Hand-over after the visit to the provincial education office

The office is tendering for 2,000 kits a year for school craft lessons. It wants a build-it-yourself wooden toy robot that crank-walks: it heaves its nose up and forward, drops it, and does so again. Pupils of eight and over build it, race it and take it home. It needs no steering and carries nothing.

What they asked for:
- With the legs in any position it fits a classroom tray space of 200 x 100 x 130 mm high. It weighs at most 170 g with cells.
- The nose rises at least 25 mm at each step, so that the back row sees it. It has a face with two large eyes that the legs never touch.
- It covers a metre of smooth table or floor in 10 seconds and doesn't fall over.
- It runs at 3 V on two AA alkaline cells, which the schools stock, and takes about 0.6 W when walking. Cells are changed without tools.
- Pupils will hold a leg to see what happens. Nothing may break.
- It is built in one 80-minute double lesson with a small screwdriver and school glue. No soldering.
- It meets EN 71-1, including the clause on sharp points and edges.
- Use is indoors and dry.
- Schools will write in for lost pieces, so there should be few different ones.

The award goes to the lowest price among kits that conform. We can win if the kit leaves us at 7 euros, cells and bought parts included.

The work goes to our own shop, a small laser-cutting business that makes craft kits. Its laser cuts clean edges in sheet up to 4 mm. There is no budget for moulds, and two people do all the packing.

The designer's answer:

**Getting the nose off the floor**

The brief wants a 25 mm rise, a metre in ten seconds and 7 euros. Two motors, one for each leg, would add about 30 g and a second motor's price, and nothing would keep the legs in step. I take one bought gear motor with a shaft end on each side and put a crank on each end, half a turn apart. Two plain wheels trail at the back. A 1:48 motor runs at 100 rpm unloaded at 3 V and gives about 20 mN m lasting and 40 at stall.

The shaft sits 18 mm behind the nose, and the rear axle 69.5 mm behind the shaft and 14.5 mm below it. With a 29 mm crank the body swings from about 10 degrees nose down to 13 degrees nose up. The nose is 87.5 mm ahead of the axle, so it rises 87.5 x (sin 10 + sin 13), about 35 mm. A 20 mm crank would give only 23 mm.

Each foot is a bought 25 mm toy pulley with a rubber ring, 32 mm outside, screwed tight so that it rolls only with the crank. One turn then advances at most 2 x (π x 16 + 2 x 29) = 217 mm. At 80 rpm that is 0.29 m/s without slip. I expect about half of it.

The battery box is the heavy item, 60 g with cells. It doesn't fit inside a body that is 19 mm wide within its walls, so it lies on top, and the question is where. Over the rear axle, it leaves the centre of mass about 21 mm ahead of the axle, or 25 mm with the nose down. At the 170 g limit a foot that lands 100 mm ahead carries 1.67 x 25/100 = 0.42 N, and at 29 mm that asks 12 mN m of the motor. Over the crank shaft, the box would move the mass 26 mm forward and the need to 25 mN m, more than the motor can keep up.

The triangle of one foot and both rear wheels sets the rear track. With one foot down at its rearmost, about 42 mm ahead of the axle and 21 mm to one side, the centre of mass must stay inside the line to the opposite rear wheel. Wheels centred 40.5 mm from the middle leave about 2 mm. Wheels close beside the body would let it tip. So the axle is 84 mm long.

**A body from one sheet**

A mould at, say, 8,000 euros would put 4 euros on each of a year's kits, so everything of ours is laser-cut. Plywood would do, but it costs more and its thickness wanders more, and push fits need even sheet. I choose 3 mm MDF. The laser could take 4 mm, but the motor shaft is only 36.8 mm long. With 4 mm sides and arms just 0.9 mm would remain between them, and the foot's screw head needs 1.8.

The gearbox is 18.8 x 22.5 mm, so the room is 19 x 23 and the body 25 x 29 outside. The walls themselves hold the motor: its lug stands in a window of the nose plate, its peg in a side panel. The peg is on one side only and the ring round the shaft on the other. I cut both holes in both panels, which makes left and right one piece.

Fingers are 10 mm and their notches 0.05 mm less, with eased mouths, so the box holds by hand while the glue dries. Slots that take a sheet's thickness are 3.1 mm, for sheet of 2.95 to 3.10. The cut edge needs no further work, and the MDF stays bare for indoor use.

The eyes are bought 22 mm stickers on a forked stalk. At 40 mm apart they stand right above the feet, which sweep 45 mm round the shaft. With the eyes 42 mm above the deck, the stalk clears the tyres by 1.7 mm.

**Legs on a plastic shaft**

The shaft is 5.4 mm round with two flats, 3.7 across. A 3 mm arm alone would have little to grip, so a 2 mm spacer with the same hole is glued behind it. With 5 mm of length and flats 3.9 mm wide, stall presses the edges with 3 x 40/(2 x 1.97² x 5) = 3.1 MPa. The arm is 8 mm wide where it leaves the hub and sees 40/(3 x 8²/6) = 1.3 MPa. A cap seats on the shaft's end and sets the depth. The hub screw only keeps the leg on. The spacer runs 0.9 mm clear of the side panel.

All four screws are 6.5 mm long. A 9.5 mm screw would give thread through the whole 4.8 mm hub of a foot, but its point would stand 1.7 mm out of the wheel. The short one ends 1.3 mm inside, with 1.7 mm of full thread. A foot at its rearmost carries up to 1.67 x 25/42 = 1.0 N, so a tyre that grips with a friction of 1 turns it with 16 mN m. At 0.3 between hub and arm, 16/(0.3 x 1.75) = 30 N of clamping holds that. It puts 30/(π x 2.2 x 1.7) = 2.6 MPa on the thread, which polypropylene bears at first. It creeps, as does MDF, so the clamping left after some weeks must be measured. Under 30 N, a second screw through a wider arm end into the pulley's spare boss must lock the foot. The hub screws could be longer, but then one could stray into a foot.

**An axle without metal**

A steel rod would need collars and hubs. Two identical MDF strips, each slotted over half its length, slide into each other and form a cross. It is 10 mm over its corners and turns dry in 10.5 mm holes. Lugs on each strip keep the axle from wandering. The strips go in without glue, so none reaches the bearings. The wheels are glued on the ends and lock the pair.

**Wires and building order**

The battery box comes with its switch and snap lid. Motor and box are packed with their leads already fitted, ending in a keyed socket and plug, so the pupil only plugs them together in the open tail. A cable tie through the deck, fitted by our packers, holds the socket and keeps a pull away from the motor tabs. No wire crosses a moving joint. Stalled, the motor draws about 0.5 A, and the holder is rated 1 A.

The pupil lays the motor and the deck, joined by the leads, on one side panel, adds nose and floor, and closes the box with the other panel. Axle strips, rear wheels, legs, stalk and eyes follow, then the battery lid on its tape, the loaded case and the plug. For new cells the case is unplugged and pulled off its lid.

**Against the brief**

- Size: met, within 200 x 100 x 130 mm. At most about 167 mm long with a foot stretched forward, 84 wide and 113 high at full nose-up.
- Mass: met by estimate, 140 g of 170 with cells.
- Nose rise: met, 35 mm for 25.
- Face: met, two 22 mm eyes, 1.7 mm clear of the tyres.
- A metre in 10 s: to be tested. I estimate 0.15 m/s.
- Not falling over: to be tested, as 2 mm is a thin margin. If it tips, the axle strips must be longer, for which the tray leaves 16 mm.
- Supply: met, two AA cells at 3 V. The 0.6 W rests on 0.2 A and must be measured.
- Cells without tools: met, the latches let go at a pull of about 10 N.
- Held leg: low stresses in our hub and arm, 3.1 MPa in pressure and 1.3 in bending, where MDF bears over 10 and about 23. The bought gearbox is to be tested at stall.
- 80 minutes: to be tested with a class. No soldering, and four screws to drive. Cutting off the cable tie's tail takes scissors, which the brief doesn't list, so our packers tie the socket to the deck and trim the tie flush. That costs them time, which must be worked out for two people and 2,000 kits, and means that pupils fit motor and deck already joined by the leads.
- EN 71-1: sharp points and edges are designed out of the built robot, but that is not yet shown. The tail's corner is rounded, and each foot's screw ends 4.8 - (6.5 - 3) = 1.3 mm inside the wheel. Until they are driven, the four screws show the points that start their threads, so the kit must carry a warning of them. Points, edges and the standard's other clauses are to be tested on a finished robot before we bid.
- Indoors and dry: met, general-purpose MDF is made for it.
- Few different pieces: met, 16 cut pieces from ten outlines.
- 7 euros: not costed. Parts, sheet, cutting and packing must be added up before the bid. Sheet MDF, no moulds, one motor, wooden bearings and stock bought parts serve it.

Some weak spots stay open. As the feet change over, the chin taps the floor: the feet alone would let it sink 1.7 mm too far. A 35 mm tyre would just clear it, but would all but touch the eyes. The nose plate and sides stand on the floor panel and take the tap in compression. If it mars the walk, the floor panel must start 10 mm further back. The stalk stands in a tenon only 3 mm deep, and a 5 N push at the eyes bends it with 5 x 42/(10 x 3²/6) = 14 MPa, so it is the piece most likely to break. About 8 N would do it, so stem and tenon must be widened before release. The flats also let a leg go on half a turn wrong, which the instructions must show. Once glued, the box doesn't give the motor back, and we must ask the office whether that will do. The short foot screws strip sooner than long ones if a pupil overtightens them, and then the foot spins.

design.py (build123d, millimetres) builds the pieces and their assembly, and ends with product, the parts list, where each made piece names the folder of its shop programs. Its other words: bodies: what moves as one, the first standing still; joins: how the copies of a body hold; joints: a tree, each at 0 in the pose drawn; couples: gears, screws, belts and cables; rolls: how it runs on the floor; cables: drawn only; order: each copy with the way it comes from, and how far; show: about six seconds of the product at work; along: threaded on before the wire is fixed; wobbles: wheels off centre; in_place: wound, tied or threaded where it sits; yearly: how many are made in a year; spec: the ratings, loads, sizes and flows of such a product; drives: what moves each axis; unit: two parts of one bought reducer or screw. Part 1 of 2:

FILE: design.py
"""A crank-walking toy robot kit of laser-cut MDF."""

from math import acos, asin, atan2, cos, degrees, hypot, pi, radians, sin, tan

from build123d import *


# Body frame: x to the robot's left, y aft from the nose face, z up from the box's mid height.
SHEET = 3
GRIP = 0.05  # hand push fit at the narrow side of the cut's taper: notches, mortise, cross holes and hub holes are this much under size
SLOT_W = SHEET + 0.1  # across a sheet's faces: takes sheet of 2.95 to 3.10
LEAD_IN = 0.3
ROOM_W, ROOM_H = 19, 23  # takes the TT gearbox
BODY_W, BODY_H = ROOM_W + 2 * SHEET, ROOM_H + 2 * SHEET
TAIL_Y, TAIL_R = 116.5, 0.5  # the tail's corner, and its rounding
TAIL_ANGLE = 45
DECK_L = 113
FINGER = 10
DECK_FINGERS = (16, 51.5, 87)
FLOOR_FINGERS = (31, 66)
SHAFT_Y = 18
SHAFT_HOLE_D = 9.4  # takes the ring round the TT gearbox's shaft
PEG_HOLE_D = 5
WINDOW_H = 6.5
SIDE_WINDOW_W, NOSE_WINDOW_W = 5.5, 4.5
AXLE_Y, AXLE_Z = 87.5, -14.5
LOBE_R = 7.5
BEARING_D = 10.5  # plain bearing; the axle's cross is 10 over its corners
FLOOR_L = AXLE_Y - LOBE_R - 0.5

# Eye stalk, heights from the deck
STALK_Y = 7
STEM_W = 11
TENON_W = 10
FORK_R = 10
FORK_Z = 23  # where the stem starts to flare
CROTCH_Z = 36
EYE_X, EYE_Z, EYE_PAD_D = 20, 42, 21

# Cranks
CRANK_R = 29
HUB_D = 12
ARM_W = 8
SHAFT_D, SHAFT_FLATS, SHAFT_L = 5.4, 3.7, 36.8  # TT output shaft
SHAFT_BORE_D, SHAFT_BORE_L = 1.8, 7
SPACER_T = 2  # runs 0.9 clear of the side panel, and 0.1 with a shaft of 36 and the thickest sheet
SCREW_D, SCREW_L = 2.2, 6.5  # pan-head tapping screw ST2.2; at 9.5 its point would stand out of the front wheel
SCREW_HOLE_D = 2.4
PILOT_D = 1.7
CAP_X = SHAFT_L / 2
ARM_X = CAP_X - SHEET
SPACER_X = ARM_X - SPACER_T

# Rear axle
AXLE_L = 84
STRIP_W = 9.5
CROSS_W = 8.5  # the tenons in the wheels; the step down to them is each wheel's shoulder
LUG_W, LUG_L = 13, 4
END_PLAY = 0.5  # between each strip's lugs and its lobe
REAR_WHEEL_D = 30

# Bought front wheel with its ring tyre
WHEEL_D, WHEEL_W = 25.4, 4
WHEEL_RIM_D, WHEEL_WEB, WHEEL_HUB_D = 21, 1, 4.6
WHEEL_HUB_PROUD = 0.8  # toward the arm; the screw goes 3.5 into the hub's 4.8, and its point stays 1.3 inside the plain face
WHEEL_X = CAP_X + WHEEL_HUB_PROUD
WHEEL_BOSS_R = 6.5
TYRE_BORE, TYRE_CORD = 24, 4  # as stretched on the rim
TYRE_D = TYRE_BORE + 2 * TYRE_CORD

# Bought googly eye
EYE_D, EYE_BACK, EYE_FILM, EYE_FLANGE, EYE_DOME_H = 22, 0.5, 0.3, 0.6, 5
PUPIL_D, PUPIL_T = 11.5, 0.4

# Bought TT gear motor, from the middle of its output shaft
GEARBOX_W, GEARBOX_H, GEARBOX_WALL = 18.8, 22.5, 1.2
GEARBOX_FRONT, GEARBOX_REAR = -11.3, 26.3
SEAM_X = -1.3  # the case halves meet in the lug, right of the middle
NOSE_LUG_Y, NOSE_LUG_W, NOSE_LUG_H = -14.3, 3, 5.4
MOUNT_Y, MOUNT_Z, MOUNT_D = 20.5, 8.75, 3  # two M3 holes, unused
CASE_SCREW_X, CASE_SCREW_Y, CASE_SCREW_L = 2.7, 16, 9.5
RING_D, RING_H = 9, 0.8
PEG_Y, PEG_D, PEG_H = 11, 4, 2
HOOK_Y, HOOK_L, HOOK_H = 31.5, 3, 4.4
CRADLE_END, CRADLE_W = 37, 17.2
CAN_Y, CAN_L, CAN_D, CAN_W, CAN_WALL = 28, 20, 20.2, 15.1, 0.5  # 130-size motor
END_CAP_L, END_BOSS_D = 5, 10
ROTOR_SHAFT_D, ROTOR_D, COMMUTATOR_D = 2, 13, 4
STACK_Y, STACK_L = 33.5, 9
BRUSH_Y, TAB_Z = 50, 5.5
STRAP_W, STRAP_T = 7, 0.6
PINION_TEETH, CROWN_TEETH, SMALL_TEETH, LARGE_TEETH = 8, 24, 9, 36
FINE_MODULE, COARSE_MODULE = 0.4, 0.5
GEAR_PIN_D = 1.5
SPUR_RATIO, CROWN_RATIO = LARGE_TEETH / SMALL_TEETH, CROWN_TEETH / PINION_TEETH  # 4 x 4 x 3 = 48
MIDDLE_Y = COARSE_MODULE * (SMALL_TEETH + LARGE_TEETH) / 2
CROWN_Y = MIDDLE_Y + FINE_MODULE * (SMALL_TEETH + LARGE_TEETH) / 2
GEAR_ROOM_X = GEARBOX_W / 2 - GEARBOX_WALL
MOTOR_END = CAN_Y + CAN_L + END_CAP_L

# Bought battery box, from the middle of its seam; it lies switch up, with its lid taped to the deck
BOX_Y = 92
BOX_L, BOX_W, BOX_H, BOX_WALL, BOX_R = 69, 34.5, 19, 1.3, 2.8
TAPE_Y, TAPE_L, TAPE_W, TAPE_T = 81, 45, 19, 1.5
LATCH_W, LATCH_L, CATCH_Z, BARB = 7, 7, -4.2, 0.4
LATCH_T, LATCH_GAP, LATCH_ROOT = 1.2, 0.5, 4  # stands free of the end wall from this height down, so 8.6 of it bends, by 1% at 4.4 N
LIP_X, LIP_W, LIP_H, LIP_PLAY = 6.5, 3, 2, 0.1
THUMB_Y, THUMB_W, THUMB_GROOVES, THUMB_PITCH = -18, 9, 4, 2
CELL_D, CELL_L, CELL_X = 14.3, 50.3, 7.8  # IEC LR6
CONTACT_T, CONTACT_W, CONTACT_H, BUTTON_H = 0.4, 11, 9, 0.6
TAG_W, TAG_L = 2, 2
SPRING_L = 3.5  # as fitted, 7 when free
BAY_FRONT = -30
BAY_REAR = BAY_FRONT + 2 * CONTACT_T + BUTTON_H + CELL_L + SPRING_L
SADDLES = (-17, 12)
SWITCH_X, SWITCH_Y, SWITCH_TRAVEL = -4.5, 29.5, 3
SWITCH_L, SWITCH_W, SWITCH_H, SWITCH_PITCH = 9, 4, 4, 2.5
SWITCH_GRIP = 0.06  # interference in its pocket
KNOB_W, KNOB_H = 2.8, 2
LEAD_D, LEAD_GAP = 1.2, 0.7  # each lead lies LEAD_GAP beside the slot's middle
LEAD_X, LEAD_Z = 11, 2.2  # where the leads leave the rear face
BOX_CEILING = BOX_H / 2 - BOX_WALL

# Bought plug and socket in the open tail, from the middle of the socket's mouth
MOUTH_Y = 109
SOCKET_L, SOCKET_W, SOCKET_H, SOCKET_DEPTH = 16, 7, 5, 6
PLUG_L, PLUG_W, PLUG_H, PLUG_PLAY, PLUG_KEY = 12, 5.4, 3.4, 0.1, 0.8
POLE_PITCH, PIN_D, CRIMP_D = 2.5, 0.8, 1.6
JAW_D, JAW_L, JAW_SLIT, JAW_GRIP = 1.4, 5, 0.2, 0.06
RIB_L, RIB_GAP = 1.5, 3
TIE_W, TIE_T, TIE_HEAD = 2.5, 1, (5, 4.7, 3.6)  # cable tie 2.5 x 100
TIE_Y = -RIB_L - RIB_GAP / 2
TIE_SLOT_W, TIE_SLOT_L = TIE_T + 1.5, TIE_W + 1

CRANK_ANGLE = 37  # left crank ahead of straight down; the right one is opposite
AXLE_ANGLE = 35
FOOT_AHEAD = AXLE_Y - SHAFT_Y + CRANK_R * sin(radians(CRANK_ANGLE))
FOOT_BELOW = AXLE_Z + CRANK_R * cos(radians(CRANK_ANGLE))
PITCH = degrees(atan2(FOOT_BELOW, FOOT_AHEAD) + asin((TYRE_D - REAR_WHEEL_D) / 2 / hypot(FOOT_AHEAD, FOOT_BELOW)))




def notch():
    """Grips a finger; it lies on an edge along y, and its mouth is eased either way."""
    with BuildSketch() as cut:
        Rectangle(2 * SHEET, FINGER - GRIP)
        with Locations((0, (FINGER - GRIP) / 2), (0, (GRIP - FINGER) / 2)):
            RegularPolygon(LEAD_IN, 4)
    return cut.sketch


def make_side_panel():
    """Sketch x runs aft, sketch y up; left and right are the same piece."""
    edge = ROOM_H / 2
    lobe_front, lobe_rear = AXLE_Y - LOBE_R, AXLE_Y + LOBE_R
    undercut = edge - (TAIL_Y - lobe_rear) * tan(radians(TAIL_ANGLE))
    with BuildPart() as panel:
        with BuildSketch() as outline:
            with BuildLine():
                Polyline((lobe_rear, AXLE_Z), (lobe_rear, undercut), (TAIL_Y, edge), (0, edge), (0, -edge), (lobe_front, -edge), (lobe_front, AXLE_Z))
                ThreePointArc((lobe_front, AXLE_Z), (AXLE_Y, AXLE_Z - LOBE_R), (lobe_rear, AXLE_Z))
            make_face()
            fillet(outline.vertices().sort_by(Axis.X)[-1], TAIL_R)
            with Locations([(y, edge) for y in DECK_FINGERS] + [(y, -edge) for y in FLOOR_FINGERS]):
                Rectangle(FINGER, 2 * SHEET)
            add(notch(), mode=Mode.SUBTRACT)  # takes the nose plate's finger
            with Locations((SHAFT_Y, 0)):
                Circle(SHAFT_HOLE_D / 2, mode=Mode.SUBTRACT)
            with Locations((SHAFT_Y + PEG_Y, 0)):
                Circle(PEG_HOLE_D / 2, mode=Mode.SUBTRACT)  # takes the TT gearbox's peg
            with Locations((SHAFT_Y + HOOK_Y, 0)):
                Rectangle(SIDE_WINDOW_W, WINDOW_H, mode=Mode.SUBTRACT)  # clears the strap's hook
            with Locations((AXLE_Y, AXLE_Z)):
                Circle(BEARING_D / 2, mode=Mode.SUBTRACT)
        extrude(amount=SHEET)
    return panel.part


def notched_plate(length, fingers):
    with BuildSketch() as plate:
        Rectangle(BODY_W, length, align=(Align.CENTER, Align.MIN))
        with Locations([(side * BODY_W / 2, y) for side in (1, -1) for y in fingers]):
            add(notch(), mode=Mode.SUBTRACT)
    return plate.sketch


def make_deck():
    with BuildPart() as deck:
        with BuildSketch():
            add(notched_plate(DECK_L, DECK_FINGERS))
            with Locations((0, STALK_Y + SHEET / 2)):
                Rectangle(TENON_W - GRIP, SLOT_W, mode=Mode.SUBTRACT)  # mortise for the stalk
            with Locations([(side * (SOCKET_W + TIE_SLOT_W) / 2, MOUTH_Y + TIE_Y) for side in (1, -1)]):
                Rectangle(TIE_SLOT_W, TIE_SLOT_L, mode=Mode.SUBTRACT)  # for the tie round the socket
        extrude(amount=SHEET)
    return deck.part


def make_floor_panel():
    with BuildPart() as floor:
        extrude(notched_plate(FLOOR_L, FLOOR_FINGERS), amount=SHEET)
    return floor.part


def make_nose_plate():
    with BuildPart() as nose:
        with BuildSketch() as outline:
            Rectangle(BODY_W, FINGER)
            chamfer(outline.vertices(), LEAD_IN)
            Rectangle(ROOM_W, ROOM_H)
            with Locations((SEAM_X, 0)):
                Rectangle(NOSE_WINDOW_W, WINDOW_H, mode=Mode.SUBTRACT)  # takes the TT gearbox's lug
        extrude(amount=SHEET)
    return nose.part


def make_eye_stalk():
    """The origin is the middle of the tenon's shoulder."""
    flare_end = (STEM_W / 2 + FORK_R, FORK_Z + FORK_R)  # just inside the eye's pad
    with BuildPart() as stalk:
        with BuildSketch() as outline:
            with BuildLine():
                Polyline((0, CROTCH_Z), (0, -SHEET), (TENON_W / 2, -SHEET), (TENON_W / 2, 0), (STEM_W / 2, 0), (STEM_W / 2, FORK_Z))
                RadiusArc((STEM_W / 2, FORK_Z), flare_end, FORK_R)
                Polyline(flare_end, (EYE_X, EYE_Z), (EYE_X - EYE_PAD_D / 2, EYE_Z), (0, CROTCH_Z))
            make_face()
            with Locations((EYE_X, EYE_Z)):
                Circle(EYE_PAD_D / 2)
            mirror(about=Plane.YZ)
            chamfer(outline.vertices().group_by(Axis.Y)[0], LEAD_IN)
        extrude(amount=SHEET)
    return stalk.part


def double_flat(grip=0.0):
    """Section of the TT output shaft: 5.4 round, 3.7 across the flats. A hub's hole is smaller by its grip."""
    with BuildSketch() as section:
        Circle((SHAFT_D - grip) / 2)
        Rectangle(SHAFT_FLATS - grip, 2 * SHAFT_D, mode=Mode.INTERSECT)
    return section.sketch


def make_hub_spacer():
    with BuildPart() as spacer:
        with BuildSketch():
            Circle(HUB_D / 2)
            add(double_flat(GRIP), mode=Mode.SUBTRACT)
        extrude(amount=SPACER_T)
    return spacer.part


def make_crank_arm():
    with BuildPart() as arm:
        with BuildSketch():
            Rectangle(ARM_W, CRANK_R, align=(Align.CENTER, Align.MAX))
            with Locations((0, 0), (0, -CRANK_R)):
                Circle(HUB_D / 2)
            add(double_flat(GRIP), mode=Mode.SUBTRACT)
            with Locations((0, -CRANK_R)):
                Circle(SCREW_HOLE_D / 2, mode=Mode.SUBTRACT)
        extrude(amount=SHEET)
    return arm.part


def make_hub_cap():
    with BuildPart() as cap:
        with BuildSketch():
            Circle(HUB_D / 2)
            Circle(SCREW_HOLE_D / 2, mode=Mode.SUBTRACT)
        extrude(amount=SHEET)
    return cap.part


def make_axle_strip():
    """Two alike halve together from opposite sides; the lugs of each are the collar against one lobe."""
    with BuildPart() as strip:
        with BuildSketch() as outline:
            Rectangle(AXLE_L, CROSS_W)
            chamfer(outline.vertices(), LEAD_IN)
            Rectangle(AXLE_L - 2 * SHEET, STRIP_W)  # its ends are the shoulders for the wheels
            with Locations((BODY_W / 2 + END_PLAY + LUG_L / 2, 0)):
                Rectangle(LUG_L, LUG_W)
            Rectangle(AXLE_L / 2, SLOT_W, align=(Align.MAX, Align.CENTER), mode=Mode.SUBTRACT)
        extrude(amount=SHEET)
    return strip.part


def make_rear_wheel():
    with BuildPart() as wheel:
        with BuildSketch():
            Circle(REAR_WHEEL_D / 2)
            with PolarLocations(0, 2, angular_range=180):
                Rectangle(CROSS_W - GRIP, SLOT_W, mode=Mode.SUBTRACT)
        extrude(amount=SHEET)
    return wheel.part


# ---- Bought wheels, screws, eyes and cells

UP = (Align.CENTER, Align.CENTER, Align.MIN)
DOWN = (Align.CENTER, Align.CENTER, Align.MAX)


def make_front_wheel():
    """A toy pulley: the ribbed side lies on z = 0, the plain side faces outward."""
    depth = WHEEL_W - WHEEL_WEB
    with BuildPart() as wheel:
        Cylinder(WHEEL_D / 2, WHEEL_W, align=UP)
        with Locations((0, 0, WHEEL_W / 2)):
            Torus((TYRE_BORE + TYRE_CORD) / 2, TYRE_CORD / 2, mode=Mode.SUBTRACT)
        Cylinder(WHEEL_RIM_D / 2, depth, align=UP, mode=Mode.SUBTRACT)
        with BuildSketch():
            Circle(WHEEL_HUB_D / 2)
            with PolarLocations(WHEEL_D / 4 - 0.5, 3, start_angle=90):
                Rectangle(WHEEL_D / 2 - 2, 1)  # ribs
            with PolarLocations(WHEEL_BOSS_R, 1, start_angle=150):
                Circle(WHEEL_HUB_D / 2)  # second boss, unused
                Circle(PILOT_D / 2, mode=Mode.SUBTRACT)
        extrude(amount=depth)
        Cylinder(WHEEL_HUB_D / 2, WHEEL_HUB_PROUD, align=DOWN)
        Cylinder(PILOT_D / 2, 2 * WHEEL_W, mode=Mode.SUBTRACT)
    return wheel.part


def make_tyre():
    with BuildPart() as tyre:
        Torus((TYRE_BORE + TYRE_CORD) / 2, TYRE_CORD / 2)
    return tyre.part


def make_tapping_screw(length=SCREW_L):
    """ST2.2, pan head with a cross recess."""
    head_r, head_h, point = 2.1, 1.8, 1.8
    with BuildPart() as screw:
        with BuildSketch(Plane.XZ):
            with BuildLine():
                Polyline((0.9, head_h), (0, head_h), (0, -length), (0.2, -length), (SCREW_D / 2, point - length), (SCREW_D / 2, 0), (head_r, 0), (head_r, head_h / 2))
                RadiusArc((head_r, head_h / 2), (0.9, head_h), -1.4)
            make_face()
        revolve(axis=Axis.Z)
        with Locations((0, 0, head_h)):
            with PolarLocations(0, 2, angular_range=180):
                Box(2.2, 0.5, 1.1, align=DOWN, mode=Mode.SUBTRACT)
    return screw.part


def make_eye_back():
    with BuildPart() as back:
        Cylinder(EYE_D / 2, EYE_BACK, align=UP)
    return back.part


def make_eye_dome():
    r = EYE_D / 2 - EYE_FLANGE
    with BuildPart() as dome:
        with BuildSketch(Plane.XZ):
            Ellipse(r, EYE_DOME_H)
            Rectangle(EYE_D, 2 * EYE_FILM)
            Ellipse(r - EYE_FILM, EYE_DOME_H - EYE_FILM, mode=Mode.SUBTRACT)
            Rectangle(EYE_D, EYE_D, align=(Align.MIN, Align.MIN), mode=Mode.INTERSECT)
        revolve(axis=Axis.Z)
    return dome.part


def make_eye_pupil():
    with BuildPart() as pupil:
        Cylinder(PUPIL_D / 2, PUPIL_T, align=UP)
    return pupil.part


def make_cell():
    """IEC LR6, minus on z = 0."""
    with BuildPart() as cell:
        Cylinder(CELL_D / 2, CELL_L - 1.2, align=UP)
        chamfer(cell.edges().filter_by(GeomType.CIRCLE), 0.4)
        Cylinder(2.55, CELL_L, align=UP)
    return cell.part


def make_foam_tape():
    with BuildPart() as tape:
        Box(TAPE_W, TAPE_L, TAPE_T, align=UP)
    return tape.part


# ---- The bought TT gear motor: x along its output shaft, y toward its motor.


def across(x):
    """Sketch plane at x: sketch x aft, sketch y up, normal to the left."""
    return Plane.YZ.offset(x)


def along(y):
    """Sketch plane at y: sketch x to the left, sketch y down, normal aft."""
    return Plane((0, y, 0), x_dir=(1, 0, 0), z_dir=(0, 1, 0))


def flatted(d, width):
    with BuildSketch() as section:
        Circle(d / 2)
        Rectangle(width, 2 * d, mode=Mode.INTERSECT)
    return section.sketch


def spur(module, teeth):
    """Outline of a 20 degree gear with a tooth on +x; pinions are shifted out, wheels in."""
    shift, backlash, pressure = 0.35 if teeth < 17 else -0.35, 0.06, radians(20)
    pitch = module * teeth / 2
    base, root, tip = pitch * cos(pressure), pitch + module * (shift - 1.25), pitch + module * (shift + 0.85)

    def flank(r, side):
        roll = acos(min(base / r, 1))
        half = (module * (pi / 2 + 2 * shift * tan(pressure)) - backlash) / (2 * pitch) + tan(pressure) - pressure - tan(roll) + roll
        return r * cos(half), side * r * sin(half)

    with BuildSketch() as tooth:
        with BuildLine():
            for side in (1, -1):
                Line((0, 0), flank(root, side))
                ThreePointArc([flank(r, side) for r in (root, (root + 2 * tip) / 3, tip)])
            Line(flank(tip, 1), flank(tip, -1))
        make_face()
    with BuildSketch() as gear:
        Circle(root + 0.02)
        with PolarLocations(0, teeth):
            add(tooth.sketch)
    return gear.sketch


def gearbox_half(keep):
    half = GEARBOX_W / 2
    mounts = [(MOUNT_Y, side * MOUNT_Z) for side in (1, -1)]
    screws = [(CASE_SCREW_Y, side * MOUNT_Z) for side in (1, -1)]
    with BuildPart() as case:
        with BuildSketch(across(0)) as outline:
            with Locations((GEARBOX_FRONT, 0)):
                Rectangle(GEARBOX_REAR - GEARBOX_FRONT, GEARBOX_H, align=(Align.MIN, Align.CENTER))
            fillet(outline.vertices().group_by(Axis.X)[0], 5)
        extrude(amount=half, both=True)
        with BuildSketch(along(GEARBOX_REAR)):
            add(flatted(GEARBOX_H - 0.1, CRADLE_W))
        extrude(amount=CRADLE_END - GEARBOX_REAR)  # cradle for the motor
        with BuildSketch(across(SEAM_X)):
            with Locations((NOSE_LUG_Y - NOSE_LUG_H / 2, 0)):
                Rectangle(NOSE_LUG_H + GEARBOX_WALL, NOSE_LUG_H, align=(Align.MIN, Align.CENTER))
            with Locations((NOSE_LUG_Y, 0)):
                Circle(MOUNT_D / 2, mode=Mode.SUBTRACT)
        extrude(amount=NOSE_LUG_W / 2, both=True)  # front lug
        with Locations(across(0)):
            Cylinder(RING_D / 2, half + RING_H, align=DOWN)  # ring round the shaft
            with Locations((PEG_Y, 0)):
                Cylinder(PEG_D / 2, half + PEG_H, align=UP)  # locating peg
            with Locations((HOOK_Y, 0)):
                Box(HOOK_L, HOOK_H, GEARBOX_W + 3)  # hooks for the strap
        with BuildSketch(across(0)):
            offset(outline.sketch_local, -GEARBOX_WALL)
            with Locations((CROWN_Y, 0)):
                Circle(6)
            with Locations(mounts + screws):
                Circle(2.4, mode=Mode.SUBTRACT)
        extrude(amount=GEAR_ROOM_X, both=True, mode=Mode.SUBTRACT)  # room for the gears
        with BuildSketch(along(CAN_Y)):
            add(flatted(CAN_D, CAN_W))
        extrude(amount=CAN_L, mode=Mode.SUBTRACT)
        with Locations(along(CAN_Y)):
            Cylinder(3.1, 4, align=DOWN, mode=Mode.SUBTRACT)
        with Locations(across(0)):
            Cylinder(SHAFT_D / 2 + 0.05, SHAFT_L, mode=Mode.SUBTRACT)  # plain bearings
            with Locations((MIDDLE_Y, 0), (CROWN_Y, 0)):
                Cylinder(GEAR_PIN_D / 2, GEARBOX_W - 1, mode=Mode.SUBTRACT)
            with Locations(mounts):
                Cylinder(MOUNT_D / 2, GEARBOX_W, mode=Mode.SUBTRACT)
        with Locations(across(SEAM_X)):
            with Locations(screws):
                Cylinder(PILOT_D / 2, 7, align=DOWN, mode=Mode.SUBTRACT)
                Cylinder(SCREW_HOLE_D / 2, GEARBOX_W, align=UP, mode=Mode.SUBTRACT)
        with Locations(across(CASE_SCREW_X)):
            with Locations(screws):
                Cylinder(2.15, GEARBOX_W, align=UP, mode=Mode.SUBTRACT)
        split(bisect_by=across(SEAM_X), keep=keep)
    return case.part


def make_gearbox_left_half():
    return gearbox_half(Keep.TOP)


def make_gearbox_right_half():
    return gearbox_half(Keep.BOTTOM)


def make_gear_pin():
    with BuildPart() as pin:
        with Locations(across(0)):
            Cylinder(GEAR_PIN_D / 2, GEARBOX_W - 1)
    return pin.part


def make_output_shaft():
    with BuildPart() as shaft:
        with Locations(across(0)):
            Cylinder(SHAFT_D / 2, GEARBOX_W)  # round in its bearings
            Cylinder(3.3, 2 * GEAR_ROOM_X - 0.2)
        with BuildSketch(across(0)):
            add(double_flat())
        extrude(amount=SHAFT_L / 2, both=True)
        ends = shaft.faces().sort_by(Axis.X)
        chamfer(ends[0].edges() + ends[-1].edges(), LEAD_IN)
        with BuildSketch(across(0)):
            add(spur(COARSE_MODULE, LARGE_TEETH))
        extrude(amount=2, both=True)
        with Locations(across(SHAFT_L / 2), across(-SHAFT_L / 2)):
            Cylinder(SHAFT_BORE_D / 2, 2 * SHAFT_BORE_L, mode=Mode.SUBTRACT)
    return shaft.part


def make_middle_gear():
    with BuildPart() as gear:
        with Locations(across(0)):
            Cylinder(1.4, 2 * GEAR_ROOM_X - 0.2)
        with BuildSketch(across(-2.5)):
            add(spur(COARSE_MODULE, SMALL_TEETH))
        extrude(amount=6.5)
        with BuildSketch(across(4)):
            add(spur(FINE_MODULE, LARGE_TEETH))
        extrude(amount=2)
        with Locations(across(0)):
            Cylinder(GEAR_PIN_D / 2 + 0.04, GEARBOX_W, mode=Mode.SUBTRACT)
    return gear.part


def make_crown_gear():
    pitch = FINE_MODULE * CROWN_TEETH / 2
    face = FINE_MODULE * (PINION_TEETH / 2 + 1.5)
    with BuildPart() as gear:
        with Locations(across(0)):
            Cylinder(1.2, 2 * GEAR_ROOM_X - 0.2)
        with Locations(across(face)):
            Cylinder(pitch + 0.9, 1.2, align=UP)
            with PolarLocations(pitch + 0.4, CROWN_TEETH):
                with Locations(Rot(-90, 0, 0)):
                    Wedge(0.9, 0.7, 0.5, 0, 0.17, 0.9, 0.33, align=(Align.CENTER, Align.MIN, Align.CENTER))
        with BuildSketch(across(face + 1.2)):
            add(spur(FINE_MODULE, SMALL_TEETH))
        extrude(amount=3)
        with Locations(across(0)):
            Cylinder(GEAR_PIN_D / 2 + 0.04, GEARBOX_W, mode=Mode.SUBTRACT)
    return gear.part


def make_motor_rotor():
    """Shaft with pinion, three-pole stack, commutator and thrust collars."""
    tip = CAN_Y - 4.5
    with BuildPart() as rotor:
        with Locations(along(tip)):
            Cylinder(ROTOR_SHAFT_D / 2, MOTOR_END + 2 - tip, align=UP)
        with BuildSketch(along(tip)):
            add(spur(FINE_MODULE, PINION_TEETH), rotation=180 / PINION_TEETH)
        extrude(amount=2.7)
        with Locations(along(CAN_Y + CAN_WALL + 0.1)):
            Cylinder(COMMUTATOR_D / 2, MOTOR_END - CAN_Y - CAN_WALL - 1.2, align=UP)
        with BuildSketch(along(STACK_Y)):
            Circle(ROTOR_D / 2)
            Circle(ROTOR_D / 2 - 1, mode=Mode.SUBTRACT)
            with PolarLocations(ROTOR_D / 2, 3, start_angle=60):
                Rectangle(3, 2, mode=Mode.SUBTRACT)
            with PolarLocations(ROTOR_D / 4, 3):
                Rectangle(ROTOR_D / 2 - 1, 2)
        extrude(amount=STACK_L)
    return rotor.part


def make_rotor_winding():
    """One coil on each pole; their ends meet round the commutator."""
    with BuildPart() as winding:
        for turn in (0, 120, 240):
            with BuildSketch(Plane(Rot(0, turn, 0) * Location(across(2.1)))):
                with Locations((STACK_Y + STACK_L / 2, 0)):
                    RectangleRounded(STACK_L + 4, 5.6, 1.9)
                    Rectangle(STACK_L, 2, mode=Mode.SUBTRACT)
            extrude(amount=2.5)
        with Locations(along(STACK_Y + STACK_L + 1.5)):
            Cylinder(COMMUTATOR_D / 2 + 1, 1.5, align=UP)
            Cylinder(COMMUTATOR_D / 2, 1.5, align=UP, mode=Mode.SUBTRACT)
    return winding.part


def make_motor_can():
    with BuildPart() as can:
        with BuildSketch(along(CAN_Y)):
            add(flatted(CAN_D, CAN_W))
        extrude(amount=CAN_L)
        with BuildSketch(along(CAN_Y + CAN_WALL)):
            add(flatted(CAN_D - 2 * CAN_WALL, CAN_W - 2 * CAN_WALL))
        extrude(amount=CAN_L, mode=Mode.SUBTRACT)
        with Locations(along(CAN_Y)):
            Cylinder(3.1, 1.6, align=DOWN)  # front bush
            Cylinder(ROTOR_SHAFT_D / 2 + 0.03, 4, mode=Mode.SUBTRACT)
    return can.part


def make_motor_magnet():
    with BuildPart() as magnet:
        with BuildSketch(along(STACK_Y - 1.5)):
            Circle(CAN_D / 2 - CAN_WALL)
            Circle(ROTOR_D / 2 + 0.4, mode=Mode.SUBTRACT)
            Rectangle(12, CAN_D, align=(Align.CENTER, Align.MIN), mode=Mode.INTERSECT)
        extrude(amount=STACK_L + 3)
    return magnet.part


def make_motor_brush():
    """A leaf on the commutator that ends outside as a solder tab."""
    leaf, r = 0.3, COMMUTATOR_D / 2
    with BuildPart() as brush:
        with BuildSketch(along(BRUSH_Y - 1)):
            Polygon((-1.5, r), (5, r), (5, TAB_Z - leaf), (CAN_W / 2 + 1.7, TAB_Z - leaf), (CAN_W / 2 + 1.7, TAB_Z), (5 - leaf, TAB_Z), (5 - leaf, r + leaf), (-1.5, r + leaf), align=None)
        extrude(amount=2)
    return brush.part


def make_motor_end_cap():
    with BuildPart() as cap:
        with BuildSketch(along(CAN_Y + CAN_L)):
            add(flatted(CAN_D, CAN_W))
        extrude(amount=END_CAP_L)
        with BuildSketch(along(CAN_Y + CAN_L)):
            add(flatted(CAN_D - 3, CAN_W - 3))
        extrude(amount=END_CAP_L - 1, mode=Mode.SUBTRACT)
        with Locations(along(MOTOR_END)):
            Cylinder(END_BOSS_D / 2, 1.5, align=UP)  # rear bush
            Cylinder(ROTOR_SHAFT_D / 2 + 0.03, 4, mode=Mode.SUBTRACT)
        with Locations([(CAN_W / 2, BRUSH_Y, side * (TAB_Z - 0.15)) for side in (1, -1)]):
            Box(4, 2, 0.3, mode=Mode.SUBTRACT)  # slits for the tabs
    return cap.part


def make_motor_strap():
    start = HOOK_Y - HOOK_L / 2 - 2
    with BuildPart() as strap:
        with BuildSketch():
            with Locations((0, start)):
                Rectangle(CRADLE_W + 2 * STRAP_T, MOTOR_END + STRAP_T - start, align=(Align.CENTER, Align.MIN))
                Rectangle(CRADLE_W, MOTOR_END - start, align=(Align.CENTER, Align.MIN), mode=Mode.SUBTRACT)
        extrude(amount=STRAP_W / 2, both=True)
        with Locations(along(MOTOR_END)):
            Cylinder(END_BOSS_D / 2 + 2, STRAP_T, align=UP)
            Cylinder(END_BOSS_D / 2, STRAP_T, align=UP, mode=Mode.SUBTRACT)
        with Locations((0, HOOK_Y, 0)):
            Box(BODY_W, HOOK_L, HOOK_H, mode=Mode.SUBTRACT)
    return strap.part


# ---- The bought battery box: y aft, its seam on z = 0.


def box_half(keep):
    with BuildPart() as shell:
        Box(BOX_W, BOX_L, BOX_H)
        fillet(shell.edges().filter_by(Axis.Y), BOX_R)
        fillet(shell.faces().filter_by(Axis.Y).edges(), 1)
        with BuildSketch(along(0)):
            RectangleRounded(BOX_W - 2 * BOX_WALL, BOX_H - 2 * BOX_WALL, BOX_R - BOX_WALL)
        extrude(amount=BOX_L / 2 - BOX_WALL, both=True, mode=Mode.SUBTRACT)
        split(bisect_by=Plane.XY, keep=keep)
        chamfer(shell.faces().filter_by(Plane.XY).sort_by_distance((0, 0, 0))[0].outer_wire().edges(), 0.25)  # seam
    return shell.part


def cell_rooms():
    """Room for two IEC LR6 cells at their largest, 14.5."""
    with BuildPart() as rooms:
        with Locations(along(BAY_FRONT + 1)):
            with Locations((CELL_X, 0), (-CELL_X, 0)):
                Cylinder(CELL_D / 2 + 0.15, CELL_L, align=UP)
    return rooms.part


def make_battery_case():
    inner_w, wall_y = BOX_W - 2 * BOX_WALL, BOX_L / 2 - BOX_WALL
    with BuildPart() as case:
        add(box_half(Keep.TOP))
        with Locations([(0, y, BOX_CEILING + 0.5) for y in (BAY_FRONT - 0.5, BAY_REAR + 0.5)]):
            Box(inner_w - 0.2, 1, BOX_CEILING + 6, align=DOWN)  # bulkheads, which also locate the lid
        with Locations([(0, y, BOX_CEILING + 0.5) for y in SADDLES]):
            Box(inner_w, 1, BOX_CEILING - 1, align=DOWN)  # saddles for the cells
        add(cell_rooms(), mode=Mode.SUBTRACT)
        reach = CONTACT_W / 2
        with Locations([(side * (CELL_X + reach), BAY_FRONT, BOX_CEILING) for side in (1, -1)] + [(side * CELL_X + x, BAY_REAR, BOX_CEILING) for side in (1, -1) for x in (reach, -reach)]):
            Box(1.6, 1.8, BOX_CEILING + CONTACT_H / 2, align=DOWN)  # ribs that hold the contacts
        with Locations((0, BAY_FRONT + CONTACT_T / 2, CONTACT_H / 2)):
            Box(2 * CELL_X + CONTACT_W, CONTACT_T, CONTACT_H, align=DOWN, mode=Mode.SUBTRACT)
        with Locations([(side * CELL_X, BAY_REAR - CONTACT_T / 2, CONTACT_H / 2) for side in (1, -1)]):
            Box(CONTACT_W, CONTACT_T, CONTACT_H, align=DOWN, mode=Mode.SUBTRACT)
        with Locations((0, BAY_FRONT - 0.5, LATCH_ROOT)):
            Box(LATCH_W + 1, 1, BOX_H, align=DOWN, mode=Mode.SUBTRACT)  # room for the front latch to bend
        back, crest = -LATCH_GAP - LATCH_T, CATCH_Z - BARB
        with BuildSketch(across(0)):
            with Locations((wall_y, 0)):
                Polygon((0, BOX_CEILING), (back, BOX_CEILING), (back, -LATCH_L), (-LATCH_GAP, -LATCH_L), (BARB, crest - 0.3), (BARB, crest),
                        (-LATCH_GAP, CATCH_Z + LATCH_GAP), (-LATCH_GAP, LATCH_ROOT), (0, LATCH_ROOT), align=None)
            mirror(about=Plane.YZ)
        extrude(amount=LATCH_W / 2, both=True)  # a latch at each end; its barb's 45 degree back lets go at a pull of about 10 N
        with BuildSketch(across(LIP_X), across(-LIP_X)):
            with Locations((wall_y, 0)):
                Polygon((0, LIP_H), (-LATCH_T, LIP_H), (-LATCH_T, -LIP_H), (-LIP_PLAY - LEAD_IN, -LIP_H), (-LIP_PLAY, -LIP_H / 2), (-LIP_PLAY, 0), (0, 0), align=None)
            mirror(about=Plane.YZ)
        extrude(amount=LIP_W / 2, both=True)  # lips that locate the lid lengthwise
        with Locations((SWITCH_X, SWITCH_Y, BOX_CEILING)):
            Box(SWITCH_L + 1.6, SWITCH_W + 1.6, SWITCH_H, align=DOWN)  # pocket for the switch
            Box(SWITCH_L - SWITCH_GRIP, SWITCH_W - SWITCH_GRIP, SWITCH_H, align=DOWN, mode=Mode.SUBTRACT)
        with Locations((SWITCH_X, SWITCH_Y, BOX_H / 2)):
            Box(KNOB_W + SWITCH_TRAVEL, KNOB_W + 0.4, BOX_WALL, align=DOWN, mode=Mode.SUBTRACT)
        with BuildSketch(along(BOX_L / 2)):
            with Locations((LEAD_X, -LEAD_Z)):
                SlotOverall(2 * LEAD_D + 0.8, LEAD_D + 0.3)
        extrude(amount=-BOX_WALL, mode=Mode.SUBTRACT)
        with Locations([(side * CELL_X, BAY_REAR + 0.5, LEAD_Z) for side in (1, -1)]):
            Box(TAG_W, 1, CONTACT_T, mode=Mode.SUBTRACT)  # slits for the contacts' tags
    return case.part


def make_battery_lid():
    with BuildPart() as lid:
        add(box_half(Keep.BOTTOM))
        with Locations([(0, y, -BOX_CEILING - 0.5) for y in SADDLES]):
            Box(BOX_W - 2 * BOX_WALL - 2, 1, 3, align=UP)
        add(cell_rooms(), mode=Mode.SUBTRACT)
        with Locations((0, 0, CATCH_Z)):
            Box(LATCH_W + 0.5, BOX_L, 3, align=DOWN, mode=Mode.SUBTRACT)  # windows that catch the barbs
        with Locations((0, -BOX_L / 2, 0)):
            Box(LATCH_W + 0.5, 2 * BOX_WALL, 2.2, align=DOWN, mode=Mode.SUBTRACT)  # thumbnail notch
        for n in range(THUMB_GROOVES):
            with Locations((0, THUMB_Y - n * THUMB_PITCH, -BOX_H / 2)):
                Box(THUMB_W - n * THUMB_PITCH, THUMB_PITCH / 2, 0.3, align=UP, mode=Mode.SUBTRACT)  # ribbed thumb grip
    return lid.part


def contact_spring():
    """Conical coil of 0.5 wire on z = 0, at its fitted length; its wide end is clinched to the plate."""
    wire = 0.25
    with BuildPart() as spring:
        with BuildLine() as path:
            Helix((SPRING_L - wire) / 3, SPRING_L - wire, 3.6, center=(0, 0, 0.1), cone_angle=-30)
        with BuildSketch(Plane(path.line @ 0, z_dir=path.line % 0)):
            Circle(wire)
        sweep(is_frenet=True)
        with Locations((0, 0, SPRING_L)):
            Cylinder(2.2, 2 * wire, align=DOWN)  # closed end turn
            Cylinder(1.4, 2 * wire, align=DOWN, mode=Mode.SUBTRACT)
    return spring.part


def contact(width, buttons=(), springs=(), tag=False):
    """A plate with its back on z = 0; it stands in slots of the case."""
    with BuildPart() as plate:
        with BuildSketch():
            RectangleRounded(width, CONTACT_H, 1)
        extrude(amount=CONTACT_T)
        for x in buttons:
            with Locations((x, 0, CONTACT_T)):
                Cone(2.2, 1.5, BUTTON_H, align=UP)
        for x in springs:
            with Locations((x, 0, CONTACT_T)):
                add(contact_spring())
        if tag:
            with Locations((0, LEAD_Z, 0)):
                Box(TAG_W, CONTACT_T, TAG_L, align=DOWN)  # solder tag
    return plate.part


def make_bridge_contact():
    """Joins the two cells in series."""
    return contact(2 * CELL_X + CONTACT_W, buttons=[CELL_X], springs=[-CELL_X])


def make_plus_contact():
    return contact(CONTACT_W, buttons=[0], tag=True)


def make_minus_contact():
    return contact(CONTACT_W, springs=[0], tag=True)


def make_switch_body():
    """Its top lies on z = 0."""
    with BuildPart() as switch:
        Box(SWITCH_L, SWITCH_W, SWITCH_H, align=DOWN)
        Box(KNOB_W + SWITCH_TRAVEL, KNOB_W + 0.1, 1.5, align=DOWN, mode=Mode.SUBTRACT)
        with Locations((0, 0, -1.5)):
            Box(KNOB_W + SWITCH_TRAVEL, SWITCH_W - 0.5, 1, align=UP, mode=Mode.SUBTRACT)
        with Locations((0, 0, -SWITCH_H), (-SWITCH_PITCH, 0, -SWITCH_H)):
            Box(0.5, 0.8, 2.5, align=DOWN)  # terminals
    return switch.part


def make_switch_knob():
    with BuildPart() as knob:
        with Locations((0, 0, -1.45)):
            Box(KNOB_W, KNOB_W, 1.45 + BOX_WALL + KNOB_H, align=UP)
            Box(KNOB_W, SWITCH_W - 0.6, 0.9, align=UP)
    return knob.part


# ---- The bought plug, socket and tie: y aft, the socket's mouth on y = 0

POLES = [(side * POLE_PITCH / 2, 0) for side in (-1, 1)]  # red, black


def keyed_section(play=0.0):
    """Two cut corners let the plug in one way up only."""
    with BuildSketch() as section:
        Rectangle(PLUG_W + play, PLUG_H + play)
        chamfer(section.vertices().group_by(Axis.Y)[-1], PLUG_KEY)
    return section.sketch


def make_lead_socket():
    with BuildPart() as socket:
        with Locations(along(0)):
            Box(SOCKET_W, SOCKET_H, SOCKET_L, align=DOWN)
        with Locations(along(0), along(-RIB_L - RIB_GAP)):
            Box(SOCKET_W + 2 * TIE_T, SOCKET_H, RIB_L, align=DOWN)  # ribs before and behind the tie
        with BuildSketch(along(0)):
            add(keyed_section(PLUG_PLAY))
        extrude(amount=-SOCKET_DEPTH, mode=Mode.SUBTRACT)
        with BuildSketch(along(0)):
            with Locations(POLES):
                Circle(CRIMP_D / 2)
        extrude(amount=-SOCKET_L, mode=Mode.SUBTRACT)
    return socket.part


def make_socket_pin():
    with BuildPart() as pin:
        with Locations(along(-SOCKET_DEPTH)):
            Cylinder(PIN_D / 2, JAW_L / 2, align=UP)
            chamfer(pin.edges().sort_by(Axis.Y)[-1], PIN_D / 4)
            Cylinder(CRIMP_D / 2, SOCKET_L - SOCKET_DEPTH - 1, align=DOWN)  # crimped on its lead
    return pin.part


def make_lead_plug():
    with BuildPart() as plug:
        with BuildSketch(along(-SOCKET_DEPTH)):
            add(keyed_section())
        extrude(amount=PLUG_L)
        chamfer(plug.faces().sort_by(Axis.Y)[0].edges(), LEAD_IN)
        with Locations(along(PLUG_L - SOCKET_DEPTH)):
            Box(SOCKET_W, PLUG_H, RIB_L, align=DOWN)  # finger grip
            with Locations(POLES):
                Cylinder(CRIMP_D / 2, PLUG_L, align=DOWN, mode=Mode.SUBTRACT)
    return plug.part


def make_plug_contact():
    """A slit sleeve, crimped on its lead; the pin springs its two jaws apart."""
    with BuildPart() as sleeve:
        with Locations(along(JAW_L + 0.5 - SOCKET_DEPTH)):
            Cylinder(JAW_D / 2, JAW_L, align=DOWN)
            Cylinder((PIN_D - JAW_GRIP) / 2, JAW_L, align=DOWN, mode=Mode.SUBTRACT)
            Box(JAW_D, JAW_SLIT, JAW_L, align=DOWN, mode=Mode.SUBTRACT)
            Cylinder(CRIMP_D / 2, PLUG_L - JAW_L - 1.5, align=UP)
    return sleeve.part


def make_socket_tie():
    """Drawn tight round the socket and the deck, with its tail cut off."""
    with BuildPart() as tie:
        with BuildSketch(along(TIE_Y)):
            with Locations((0, -SHEET / 2)):
                RectangleRounded(SOCKET_W + 2 * TIE_T, SOCKET_H + SHEET + 2 * TIE_T, TIE_T)
                Rectangle(SOCKET_W, SOCKET_H + SHEET, mode=Mode.SUBTRACT)
        extrude(amount=TIE_W / 2, both=True)
        with Locations((-(SOCKET_W + TIE_T) / 2, TIE_Y, -SOCKET_H / 2)):
            Box(*TIE_HEAD, align=DOWN)
    return tie.part

# ---- Where things stand

BODY = Pos(0, AXLE_Y - SHAFT_Y, REAR_WHEEL_D / 2) * Rot(-PITCH, 0, 0) * Pos(0, -AXLE_Y, -AXLE_Z)
MOTOR = BODY * Pos(0, SHAFT_Y, 0)
CRANK = MOTOR * Rot(-CRANK_ANGLE, 0, 0)
MIDDLE = MOTOR * Pos(0, MIDDLE_Y, 0)
CROWN = MOTOR * Pos(0, CROWN_Y, 0)
ROTOR = MOTOR * Rot(0, CRANK_ANGLE * SPUR_RATIO**2 * CROWN_RATIO, 0)
AXLE = BODY * Pos(0, AXLE_Y, AXLE_Z) * Rot(AXLE_ANGLE, 0, 0)
STALK = BODY * Pos(0, STALK_Y + SHEET, BODY_H / 2) * Rot(90, 0, 0)
BOX = BODY * Pos(0, BOX_Y, BODY_H / 2 + TAPE_T + BOX_H / 2)
SWITCH = BOX * Pos(SWITCH_X, SWITCH_Y, BOX_CEILING)
SOCKET = BODY * Pos(0, MOUTH_Y, (ROOM_H - SOCKET_H) / 2)
CRANKS = [CRANK, CRANK * Rot(0, 180, 0)]  # left, right
FEET = [crank * Pos(0, 0, -CRANK_R) for crank in CRANKS]
EYES = [STALK * Pos(side * EYE_X, EYE_Z, SHEET) for side in (1, -1)]
PUPIL_DROP = EYE_D / 2 - EYE_FLANGE - EYE_FILM - PUPIL_D / 2 - 0.05

if __name__ == "__main__":
    side_panel, spacer, arm, cap = make_side_panel(), make_hub_spacer(), make_crank_arm(), make_hub_cap()
    strip, rear_wheel, front_wheel, tyre = make_axle_strip(), make_rear_wheel(), make_front_wheel(), make_tyre()
    screw, cell, socket_pin, sleeve = make_tapping_screw(), make_cell(), make_socket_pin(), make_plug_contact()
    eye_back, dome, pupil = make_eye_back(), make_eye_dome(), make_eye_pupil()
    case_screw, pin, magnet, brush = make_tapping_screw(CASE_SCREW_L), make_gear_pin(), make_motor_magnet(), make_motor_brush()
    assembly = Compound(children=[
        BODY * Location(across(-BODY_W / 2)) * side_panel,  # Side panel-1
        BODY * Location(across(ROOM_W / 2)) * side_panel,  # Side panel-2
        BODY * Pos(0, 0, ROOM_H / 2) * make_deck(),  # Deck-1
        BODY * Pos(0, 0, -BODY_H / 2) * make_floor_panel(),  # Floor panel-1
        BODY * Pos(0, SHEET, 0) * Rot(90, 0, 0) * make_nose_plate(),  # Nose plate-1
        STALK * make_eye_stalk(),  # Eye stalk-1
        *[eye * eye_back for eye in EYES],  # Eye back
        *[eye * Pos(0, 0, EYE_BACK) * dome for eye in EYES],  # Eye dome
        *[eye * Pos(0, -PUPIL_DROP, EYE_BACK) * pupil for eye in EYES],  # Eye pupil
        *[crank * Location(across(SPACER_X)) * spacer for crank in CRANKS],  # Hub spacer
        *[crank * Location(across(ARM_X)) * arm for crank in CRANKS],  # Crank arm
        *[crank * Location(across(CAP_X)) * cap for crank in CRANKS],  # Hub cap
        *[crank * Location(across(CAP_X + SHEET)) * screw for crank in CRANKS],  # Hub screw
        *[foot * Location(across(WHEEL_X)) * front_wheel for foot in FEET],  # Front wheel
        *[foot * Location(across(WHEEL_X + WHEEL_W / 2)) * tyre for foot in FEET],  # Tyre
        *[foot * Location(across(ARM_X)) * Rot(180, 0, 0) * screw for foot in FEET],  # Wheel screw
        AXLE * Rot(0, 0, 180) * Pos(0, 0, -SHEET / 2) * strip,  # Axle strip-1
        AXLE * Rot(90, 0, 0) * Pos(0, 0, -SHEET / 2) * strip,  # Axle strip-2
        *[AXLE * Location(across(x)) * rear_wheel for x in (AXLE_L / 2 - SHEET, -AXLE_L / 2)],  # Rear wheel
        MOTOR * make_gearbox_left_half(),  # Gearbox left half-1
        MOTOR * make_gearbox_right_half(),  # Gearbox right half-1
        *[MOTOR * Location(across(CASE_SCREW_X)) * Pos(CASE_SCREW_Y, side * MOUNT_Z) * case_screw for side in (1, -1)],  # Gearbox screw
        *[place * pin for place in (MIDDLE, CROWN)],  # Gear pin
        CRANK * make_output_shaft(),  # Output shaft-1
        MIDDLE * Rot(CRANK_ANGLE * SPUR_RATIO, 0, 0) * make_middle_gear(),  # Middle gear-1
        CROWN * Rot(-CRANK_ANGLE * SPUR_RATIO**2, 0, 0) * make_crown_gear(),  # Crown gear-1
        ROTOR * make_motor_rotor(),  # Motor rotor-1
        ROTOR * make_rotor_winding(),  # Rotor winding-1
        MOTOR * make_motor_can(),  # Motor can-1
        *[MOTOR * Rot(0, turn, 0) * magnet for turn in (0, 180)],  # Motor magnet
        MOTOR * make_motor_end_cap(),  # Motor end cap-1
        *[MOTOR * Pos(0, BRUSH_Y, 0) * Rot(turn, 0, 0) * Pos(0, -BRUSH_Y, 0) * brush for turn in (180, 0)],  # Motor brush
        MOTOR * make_motor_strap(),  # Motor strap-1
        SOCKET * make_lead_socket(),  # Lead socket-1
        *[SOCKET * Pos(pole) * socket_pin for pole in POLES],  # Socket pin
        SOCKET * make_socket_tie(),  # Socket tie-1
        SOCKET * make_lead_plug(),  # Lead plug-1
        *[SOCKET * Pos(pole) * sleeve for pole in POLES],  # Plug contact
        BODY * Pos(0, TAPE_Y, BODY_H / 2) * make_foam_tape(),  # Foam tape-1
        BOX * make_battery_lid(),  # Battery lid-1
        BOX * make_battery_case(),  # Battery case-1
        BOX * Pos(0, BAY_FRONT, 0) * Rot(-90, 0, 0) * make_bridge_contact(),  # Bridge contact-1
        BOX * Pos(-CELL_X, BAY_REAR, 0) * Rot(90, 0, 0) * make_plus_contact(),  # Plus contact-1
        BOX * Pos(CELL_X, BAY_REAR, 0) * Rot(90, 0, 0) * make_minus_contact(),  # Minus contact-1
        BOX * Pos(-CELL_X, BAY_FRONT + CONTACT_T + SPRING_L, 0) * Rot(-90, 0, 0) * cell,  # Cell-1
        BOX * Pos(CELL_X, BAY_REAR - CONTACT_T - SPRING_L, 0) * Rot(90, 0, 0) * cell,  # Cell-2
        SWITCH * make_switch_body(),  # Switch body-1
        SWITCH * Pos(SWITCH_TRAVEL / 2, 0, 0) * make_switch_knob(),  # Switch knob-1
    ])


def at(frame, x=0, y=0, z=0):
    return [round(v, 3) for v in (frame * Pos(x, y, z)).position]


def way(frame, x, y, z):
    return [round(v, 6) for v in (frame * Pos(x, y, z)).position - frame.position]


def copies(*names, count=2):
    return [f"{name}-{n + 1}" for name in names for n in range(count)]


def part_of(unit, material, finish, grams, **more):
    return {"bought": unit, "material": material, "finish": finish, "grams": grams, **more}


GEAR_MOTOR = "TT gear motor with 1:48 gearbox, 3-6 V, 100 rpm at 3 V, double shaft"
BATTERY_BOX = "battery holder with snap lid and switch 2 x AA, 69 x 34.5 x 19, 3 V"
LEAD_SOCKET = "keyed 2-pin inline socket, 2.5 mm pitch, 3 A, on two leads"
LEAD_PLUG = "keyed 2-pin inline plug, 2.5 mm pitch, 3 A"
GOOGLY_EYE = "self-adhesive googly eye 22 mm"
LASER_CUT = ["Side panel", "Deck", "Floor panel", "Nose plate", "Eye stalk", "Hub spacer", "Crank arm", "Hub cap", "Axle strip", "Rear wheel"]
LEFT, RIGHT = [1, 0, 0], [-1, 0, 0]
AHEAD, AFT, ABOVE, BELOW = way(BODY, 0, -1, 0), way(BODY, 0, 1, 0), way(BODY, 0, 0, 1), way(BODY, 0, 0, -1)
MOTOR_PARTS = [
    *copies("Gearbox left half", "Gearbox right half", "Output shaft", "Middle gear", "Crown gear", "Motor rotor", "Rotor winding", "Motor can", "Motor end cap", "Motor strap", count=1),
    *copies("Gearbox screw", "Gear pin", "Motor magnet", "Motor brush"),
]
CASE_PARTS = copies("Battery case", "Bridge contact", "Plus contact", "Minus contact", "Switch body", "Switch knob", count=1)

# Supply: one rail, 3 V from two AA cells in series; 0.2 A walking, 0.5 A stalled, from a holder rated 1 A through a plug rated 3 A.
# Plus contact - link - slide switch - red lead - plug - socket - lower motor tab; upper motor tab - black lead - socket - plug - minus contact.
# The motor is packed with the socket's leads soldered on and the socket tied to the deck, and the box with its plug; the key sets the way of the walk.
# A pull on the box's leads goes through the tie into the deck until the plug comes out, and never reaches the tabs.
# The switch is the only stop; there is no board, fuse, brake, encoder or sensor.
TAG_Y = BAY_REAR + TAG_L - 0.3
PIN_Z = LEAD_Z - BOX_CEILING
TAB_X = (CAN_W + LEAD_D) / 2
SOLDER_Z = TAB_Z + LEAD_D / 2
LEAD_BEND = 4
LOOP_Y, LOOP_Z = BOX_L / 2 + 11, -7


def box_lead(side):
    """From the box's rear face in a slack loop to the plug. side: -1 is red, 1 black."""
    x, pole = LEAD_X + side * LEAD_GAP, side * POLE_PITCH / 2
    return [
        ["body", at(BOX, x, SWITCH_Y + LEAD_BEND, LEAD_Z), AFT],
        ["body", at(BOX, x, BOX_L / 2 + 1, LEAD_Z), AFT],
        ["body", at(BOX, x - LEAD_BEND, LOOP_Y, LOOP_Z), way(BODY, -1, 0, -2)],
        ["body", at(SOCKET, pole, PLUG_L), AHEAD],
        ["body", at(SOCKET, pole, PLUG_L - SOCKET_DEPTH - 1), AHEAD],
    ]


def motor_lead(side):
    """From the socket to its own tab: red below the motor's strap and black above it, 11 clear of the other tab."""
    pole = side * POLE_PITCH / 2
    return [
        ["body", at(SOCKET, pole, 1 - SOCKET_L), AHEAD],
        ["body", at(SOCKET, pole, -1 - SOCKET_L), AHEAD],
        ["body", at(MOTOR, TAB_X, MOTOR_END + 1, side * SOLDER_Z), AHEAD],
        ["body", at(MOTOR, TAB_X, BRUSH_Y, side * SOLDER_Z), AHEAD],
    ]


product = {
    "name": "Crank-walking wooden toy robot",
    "yearly": 2000,
    "pieces": {
        **{name: {"folder": name.lower().replace(" ", "_"), "material": "MDF", "finish": "MDF"} for name in LASER_CUT},
        "Front wheel": part_of("toy pulley wheel 25 x 4 for a ring tyre", "PP", "white plastic", 1.0),
        "Tyre": part_of(f"rubber ring tyre 22.5 x {TYRE_CORD}, stretched to {TYRE_BORE} on the rim", "rubber NBR", "black rubber", 1.3),
        "Hub screw": {"bought": f"TAPPING {SCREW_D}x{SCREW_L}", "finish": "blackened steel"},
        "Wheel screw": {"bought": f"TAPPING {SCREW_D}x{SCREW_L}", "finish": "blackened steel"},
        "Eye back": part_of(GOOGLY_EYE, "PVC", "white plastic", 0.25),
        "Eye dome": part_of(GOOGLY_EYE, "PET", "clear", 0.2),
        "Eye pupil": part_of(GOOGLY_EYE, "PVC", "black plastic", 0.06, rattles=True),
        "Gearbox left half": part_of(GEAR_MOTOR, "ABS", "yellow plastic", 3.5),
        "Gearbox right half": part_of(GEAR_MOTOR, "ABS", "yellow plastic", 3.0),
        "Gearbox screw": part_of(GEAR_MOTOR, "steel", "zinc steel", 0.4, threads=[{"male": True, "d": SCREW_D, "pitch": -1, "from": [0, 0, 0], "to": [0, 0, -CASE_SCREW_L]}]),
        "Gear pin": part_of(GEAR_MOTOR, "steel", "steel", 0.25),
        "Output shaft": part_of(GEAR_MOTOR, "acetal (POM)", "white plastic", 2.2),
        "Middle gear": part_of(GEAR_MOTOR, "acetal (POM)", "white plastic", 0.6),
        "Crown gear": part_of(GEAR_MOTOR, "acetal (POM)", "white plastic", 0.3),
        "Motor rotor": part_of(GEAR_MOTOR, "steel", "steel", 4.5),
        "Rotor winding": part_of(GEAR_MOTOR, "copper", "copper", 2.2),
        "Motor can": part_of(GEAR_MOTOR, "steel", "zinc steel", 5.5),
        "Motor magnet": part_of(GEAR_MOTOR, "ferrite", "dark grey plastic", 2.1),
        "Motor end cap": part_of(GEAR_MOTOR, "PA6", "black plastic", 0.8),
        "Motor brush": part_of(GEAR_MOTOR, "phosphor bronze", "copper", 0.07),
        "Motor strap": part_of(GEAR_MOTOR, "PC", "clear", 0.4, flexible=True),
        "Lead socket": part_of(LEAD_SOCKET, "PA6", "black plastic", 0.5),
        "Socket pin": part_of(LEAD_SOCKET, "brass", "nickel", 0.08),
        "Lead plug": part_of(LEAD_PLUG, "PA6", "black plastic", 0.2),
        "Plug contact": part_of(LEAD_PLUG, "phosphor bronze", "nickel", 0.08, flexible=True),
        "Socket tie": part_of("cable tie 2.5 x 100, nylon, 80 N", "pa66", "black plastic", 0.2, flexible=True),
        "Foam tape": part_of(f"double-sided foam tape pad {TAPE_L} x {TAPE_W} x {TAPE_T}", "foam", "black foam", 0.2),
        "Battery case": part_of(BATTERY_BOX, "ABS", "black plastic", 7),
        "Battery lid": part_of(BATTERY_BOX, "ABS", "black plastic", 5.3),
        "Bridge contact": part_of(BATTERY_BOX, "spring steel", "nickel", 0.85),
        "Plus contact": part_of(BATTERY_BOX, "steel", "nickel", 0.3),
        "Minus contact": part_of(BATTERY_BOX, "spring steel", "nickel", 0.4),
        "Switch body": part_of(BATTERY_BOX, "steel", "nickel", 0.4),
        "Switch knob": part_of(BATTERY_BOX, "acetal (POM)", "black plastic", 0.05),
        "Cell": {"bought": "CELL AA", "finish": "zinc steel", "grams": 23},
    },
    "bodies": {
        "body": ["Side panel-1"],
        "cranks": ["Output shaft-1", *copies("Hub spacer", "Crank arm", "Hub cap", "Hub screw", "Front wheel", "Tyre", "Wheel screw")],
        "rear axle": copies("Axle strip", "Rear wheel"),
        "middle gear": ["Middle gear-1"],
        "crown gear": ["Crown gear-1"],
        "rotor": ["Motor rotor-1", "Rotor winding-1"],
        "switch knob": ["Switch knob-1"],
    },
    "joins": [
        # Fingers and tenons are pushed home and grip by themselves; the kit's water-based wood glue makes them last
        *[[panel, side, "glue"] for panel in ("Deck-1", "Floor panel-1", "Nose plate-1") for side in copies("Side panel")],
        *[["Nose plate-1", panel, "glue"] for panel in ("Deck-1", "Floor panel-1")],
        ["Eye stalk-1", "Deck-1", "glue"],
        *[[back, "Eye stalk-1", "glue"] for back in copies("Eye back")],  # their own adhesive backs
        # Spacer, arm and cap are glued into one hub off the robot. It is pushed onto the flats until the cap seats on the shaft's end,
        # which lines the holes up and presses both glue lines; the flats carry the torque, and the screw only keeps the hub on
        *[[f"{disc}-{n}", f"Crank arm-{n}", "glue"] for disc in ("Hub spacer", "Hub cap") for n in (1, 2)],
        *[[disc, "Output shaft-1", "press"] for disc in copies("Hub spacer", "Crank arm")],
        # The strips slide together dry, so no glue passes the bearings; each wheel holds both
        *[[wheel, strip, "glue"] for wheel in copies("Rear wheel") for strip in copies("Axle strip")],
        ["Foam tape-1", "Deck-1", "glue"],  # the tape's own adhesive
        ["Battery lid-1", "Foam tape-1", "glue"],  # the tape's own adhesive
        ["Battery case-1", "Battery lid-1", "snap"],  # unplugged, the case pulls off its lid to change the cells
        *[[held, "Socket tie-1", "tie"] for held in ("Deck-1", "Lead socket-1")],
        *[[sleeve, pin, "clamp"] for sleeve, pin in zip(copies("Plug contact"), copies("Socket pin"))],
        ["Switch body-1", "Battery case-1", "press"],  # comes fitted
    ],
    "joints": [
        {"name": "crank", "type": "hinge", "on": "body", "moves": "cranks", "at": at(MOTOR), "axis": LEFT},
        {"name": "rear axle", "type": "hinge", "on": "body", "moves": "rear axle", "at": at(AXLE), "axis": LEFT},
        {"name": "middle gear", "type": "hinge", "on": "body", "moves": "middle gear", "at": at(MIDDLE), "axis": LEFT},
        {"name": "crown gear", "type": "hinge", "on": "body", "moves": "crown gear", "at": at(CROWN), "axis": LEFT},
        {"name": "rotor", "type": "hinge", "on": "body", "moves": "rotor", "at": at(MOTOR, y=STACK_Y), "axis": AHEAD},
        {"name": "switch", "type": "slide", "on": "body", "moves": "switch knob", "at": at(SWITCH), "axis": RIGHT, "range": [0, SWITCH_TRAVEL]},
    ],
    "couples": [
        {"follows": "middle gear", "drive": "crank", "ratio": -SPUR_RATIO, "between": ["Middle gear-1", "Output shaft-1"], "unit": True},
        {"follows": "crown gear", "drive": "middle gear", "ratio": -SPUR_RATIO, "between": ["Crown gear-1", "Middle gear-1"], "unit": True},
        {"follows": "rotor", "drive": "crown gear", "ratio": CROWN_RATIO, "between": ["Motor rotor-1", "Crown gear-1"], "unit": True},
    ],
    # At 3 V: peak is the stall torque and speed the free speed. Lifting the nose takes 0.009 N m.
    "drives": [{"joint": "crank", "by": ["Motor can-1", "Motor rotor-1"], "rated": 0.02, "peak": 0.04, "speed": 600}],
    "rolls": {"along": [0, -1, 0], "wheels": [["crank", *copies("Tyre")], ["rear axle", *copies("Rear wheel")]], "driven_by": "crank", "wobbles": True},
    "cables": [
        {"d": LEAD_D, "finish": "red plastic", "through": [["body", at(BOX, -CELL_X, TAG_Y, LEAD_Z), way(BODY, 1, 3, 0)], ["body", at(SWITCH, -SWITCH_PITCH, 0, PIN_Z), way(BODY, 1, 3, 0)]]},
        {"d": LEAD_D, "finish": "red plastic", "through": [["body", at(SWITCH, 0, 0, PIN_Z), LEFT], ["body", at(BOX, LEAD_X - LEAD_GAP - LEAD_BEND, SWITCH_Y, LEAD_Z), LEFT], *box_lead(-1)]},
        {"d": LEAD_D, "finish": "black plastic", "through": [["body", at(BOX, CELL_X, TAG_Y, LEAD_Z), way(BODY, 3, 2, 0)], *box_lead(1)]},
        {"d": LEAD_D, "finish": "red plastic", "through": motor_lead(-1)},
        {"d": LEAD_D, "finish": "black plastic", "through": motor_lead(1)},
    ],
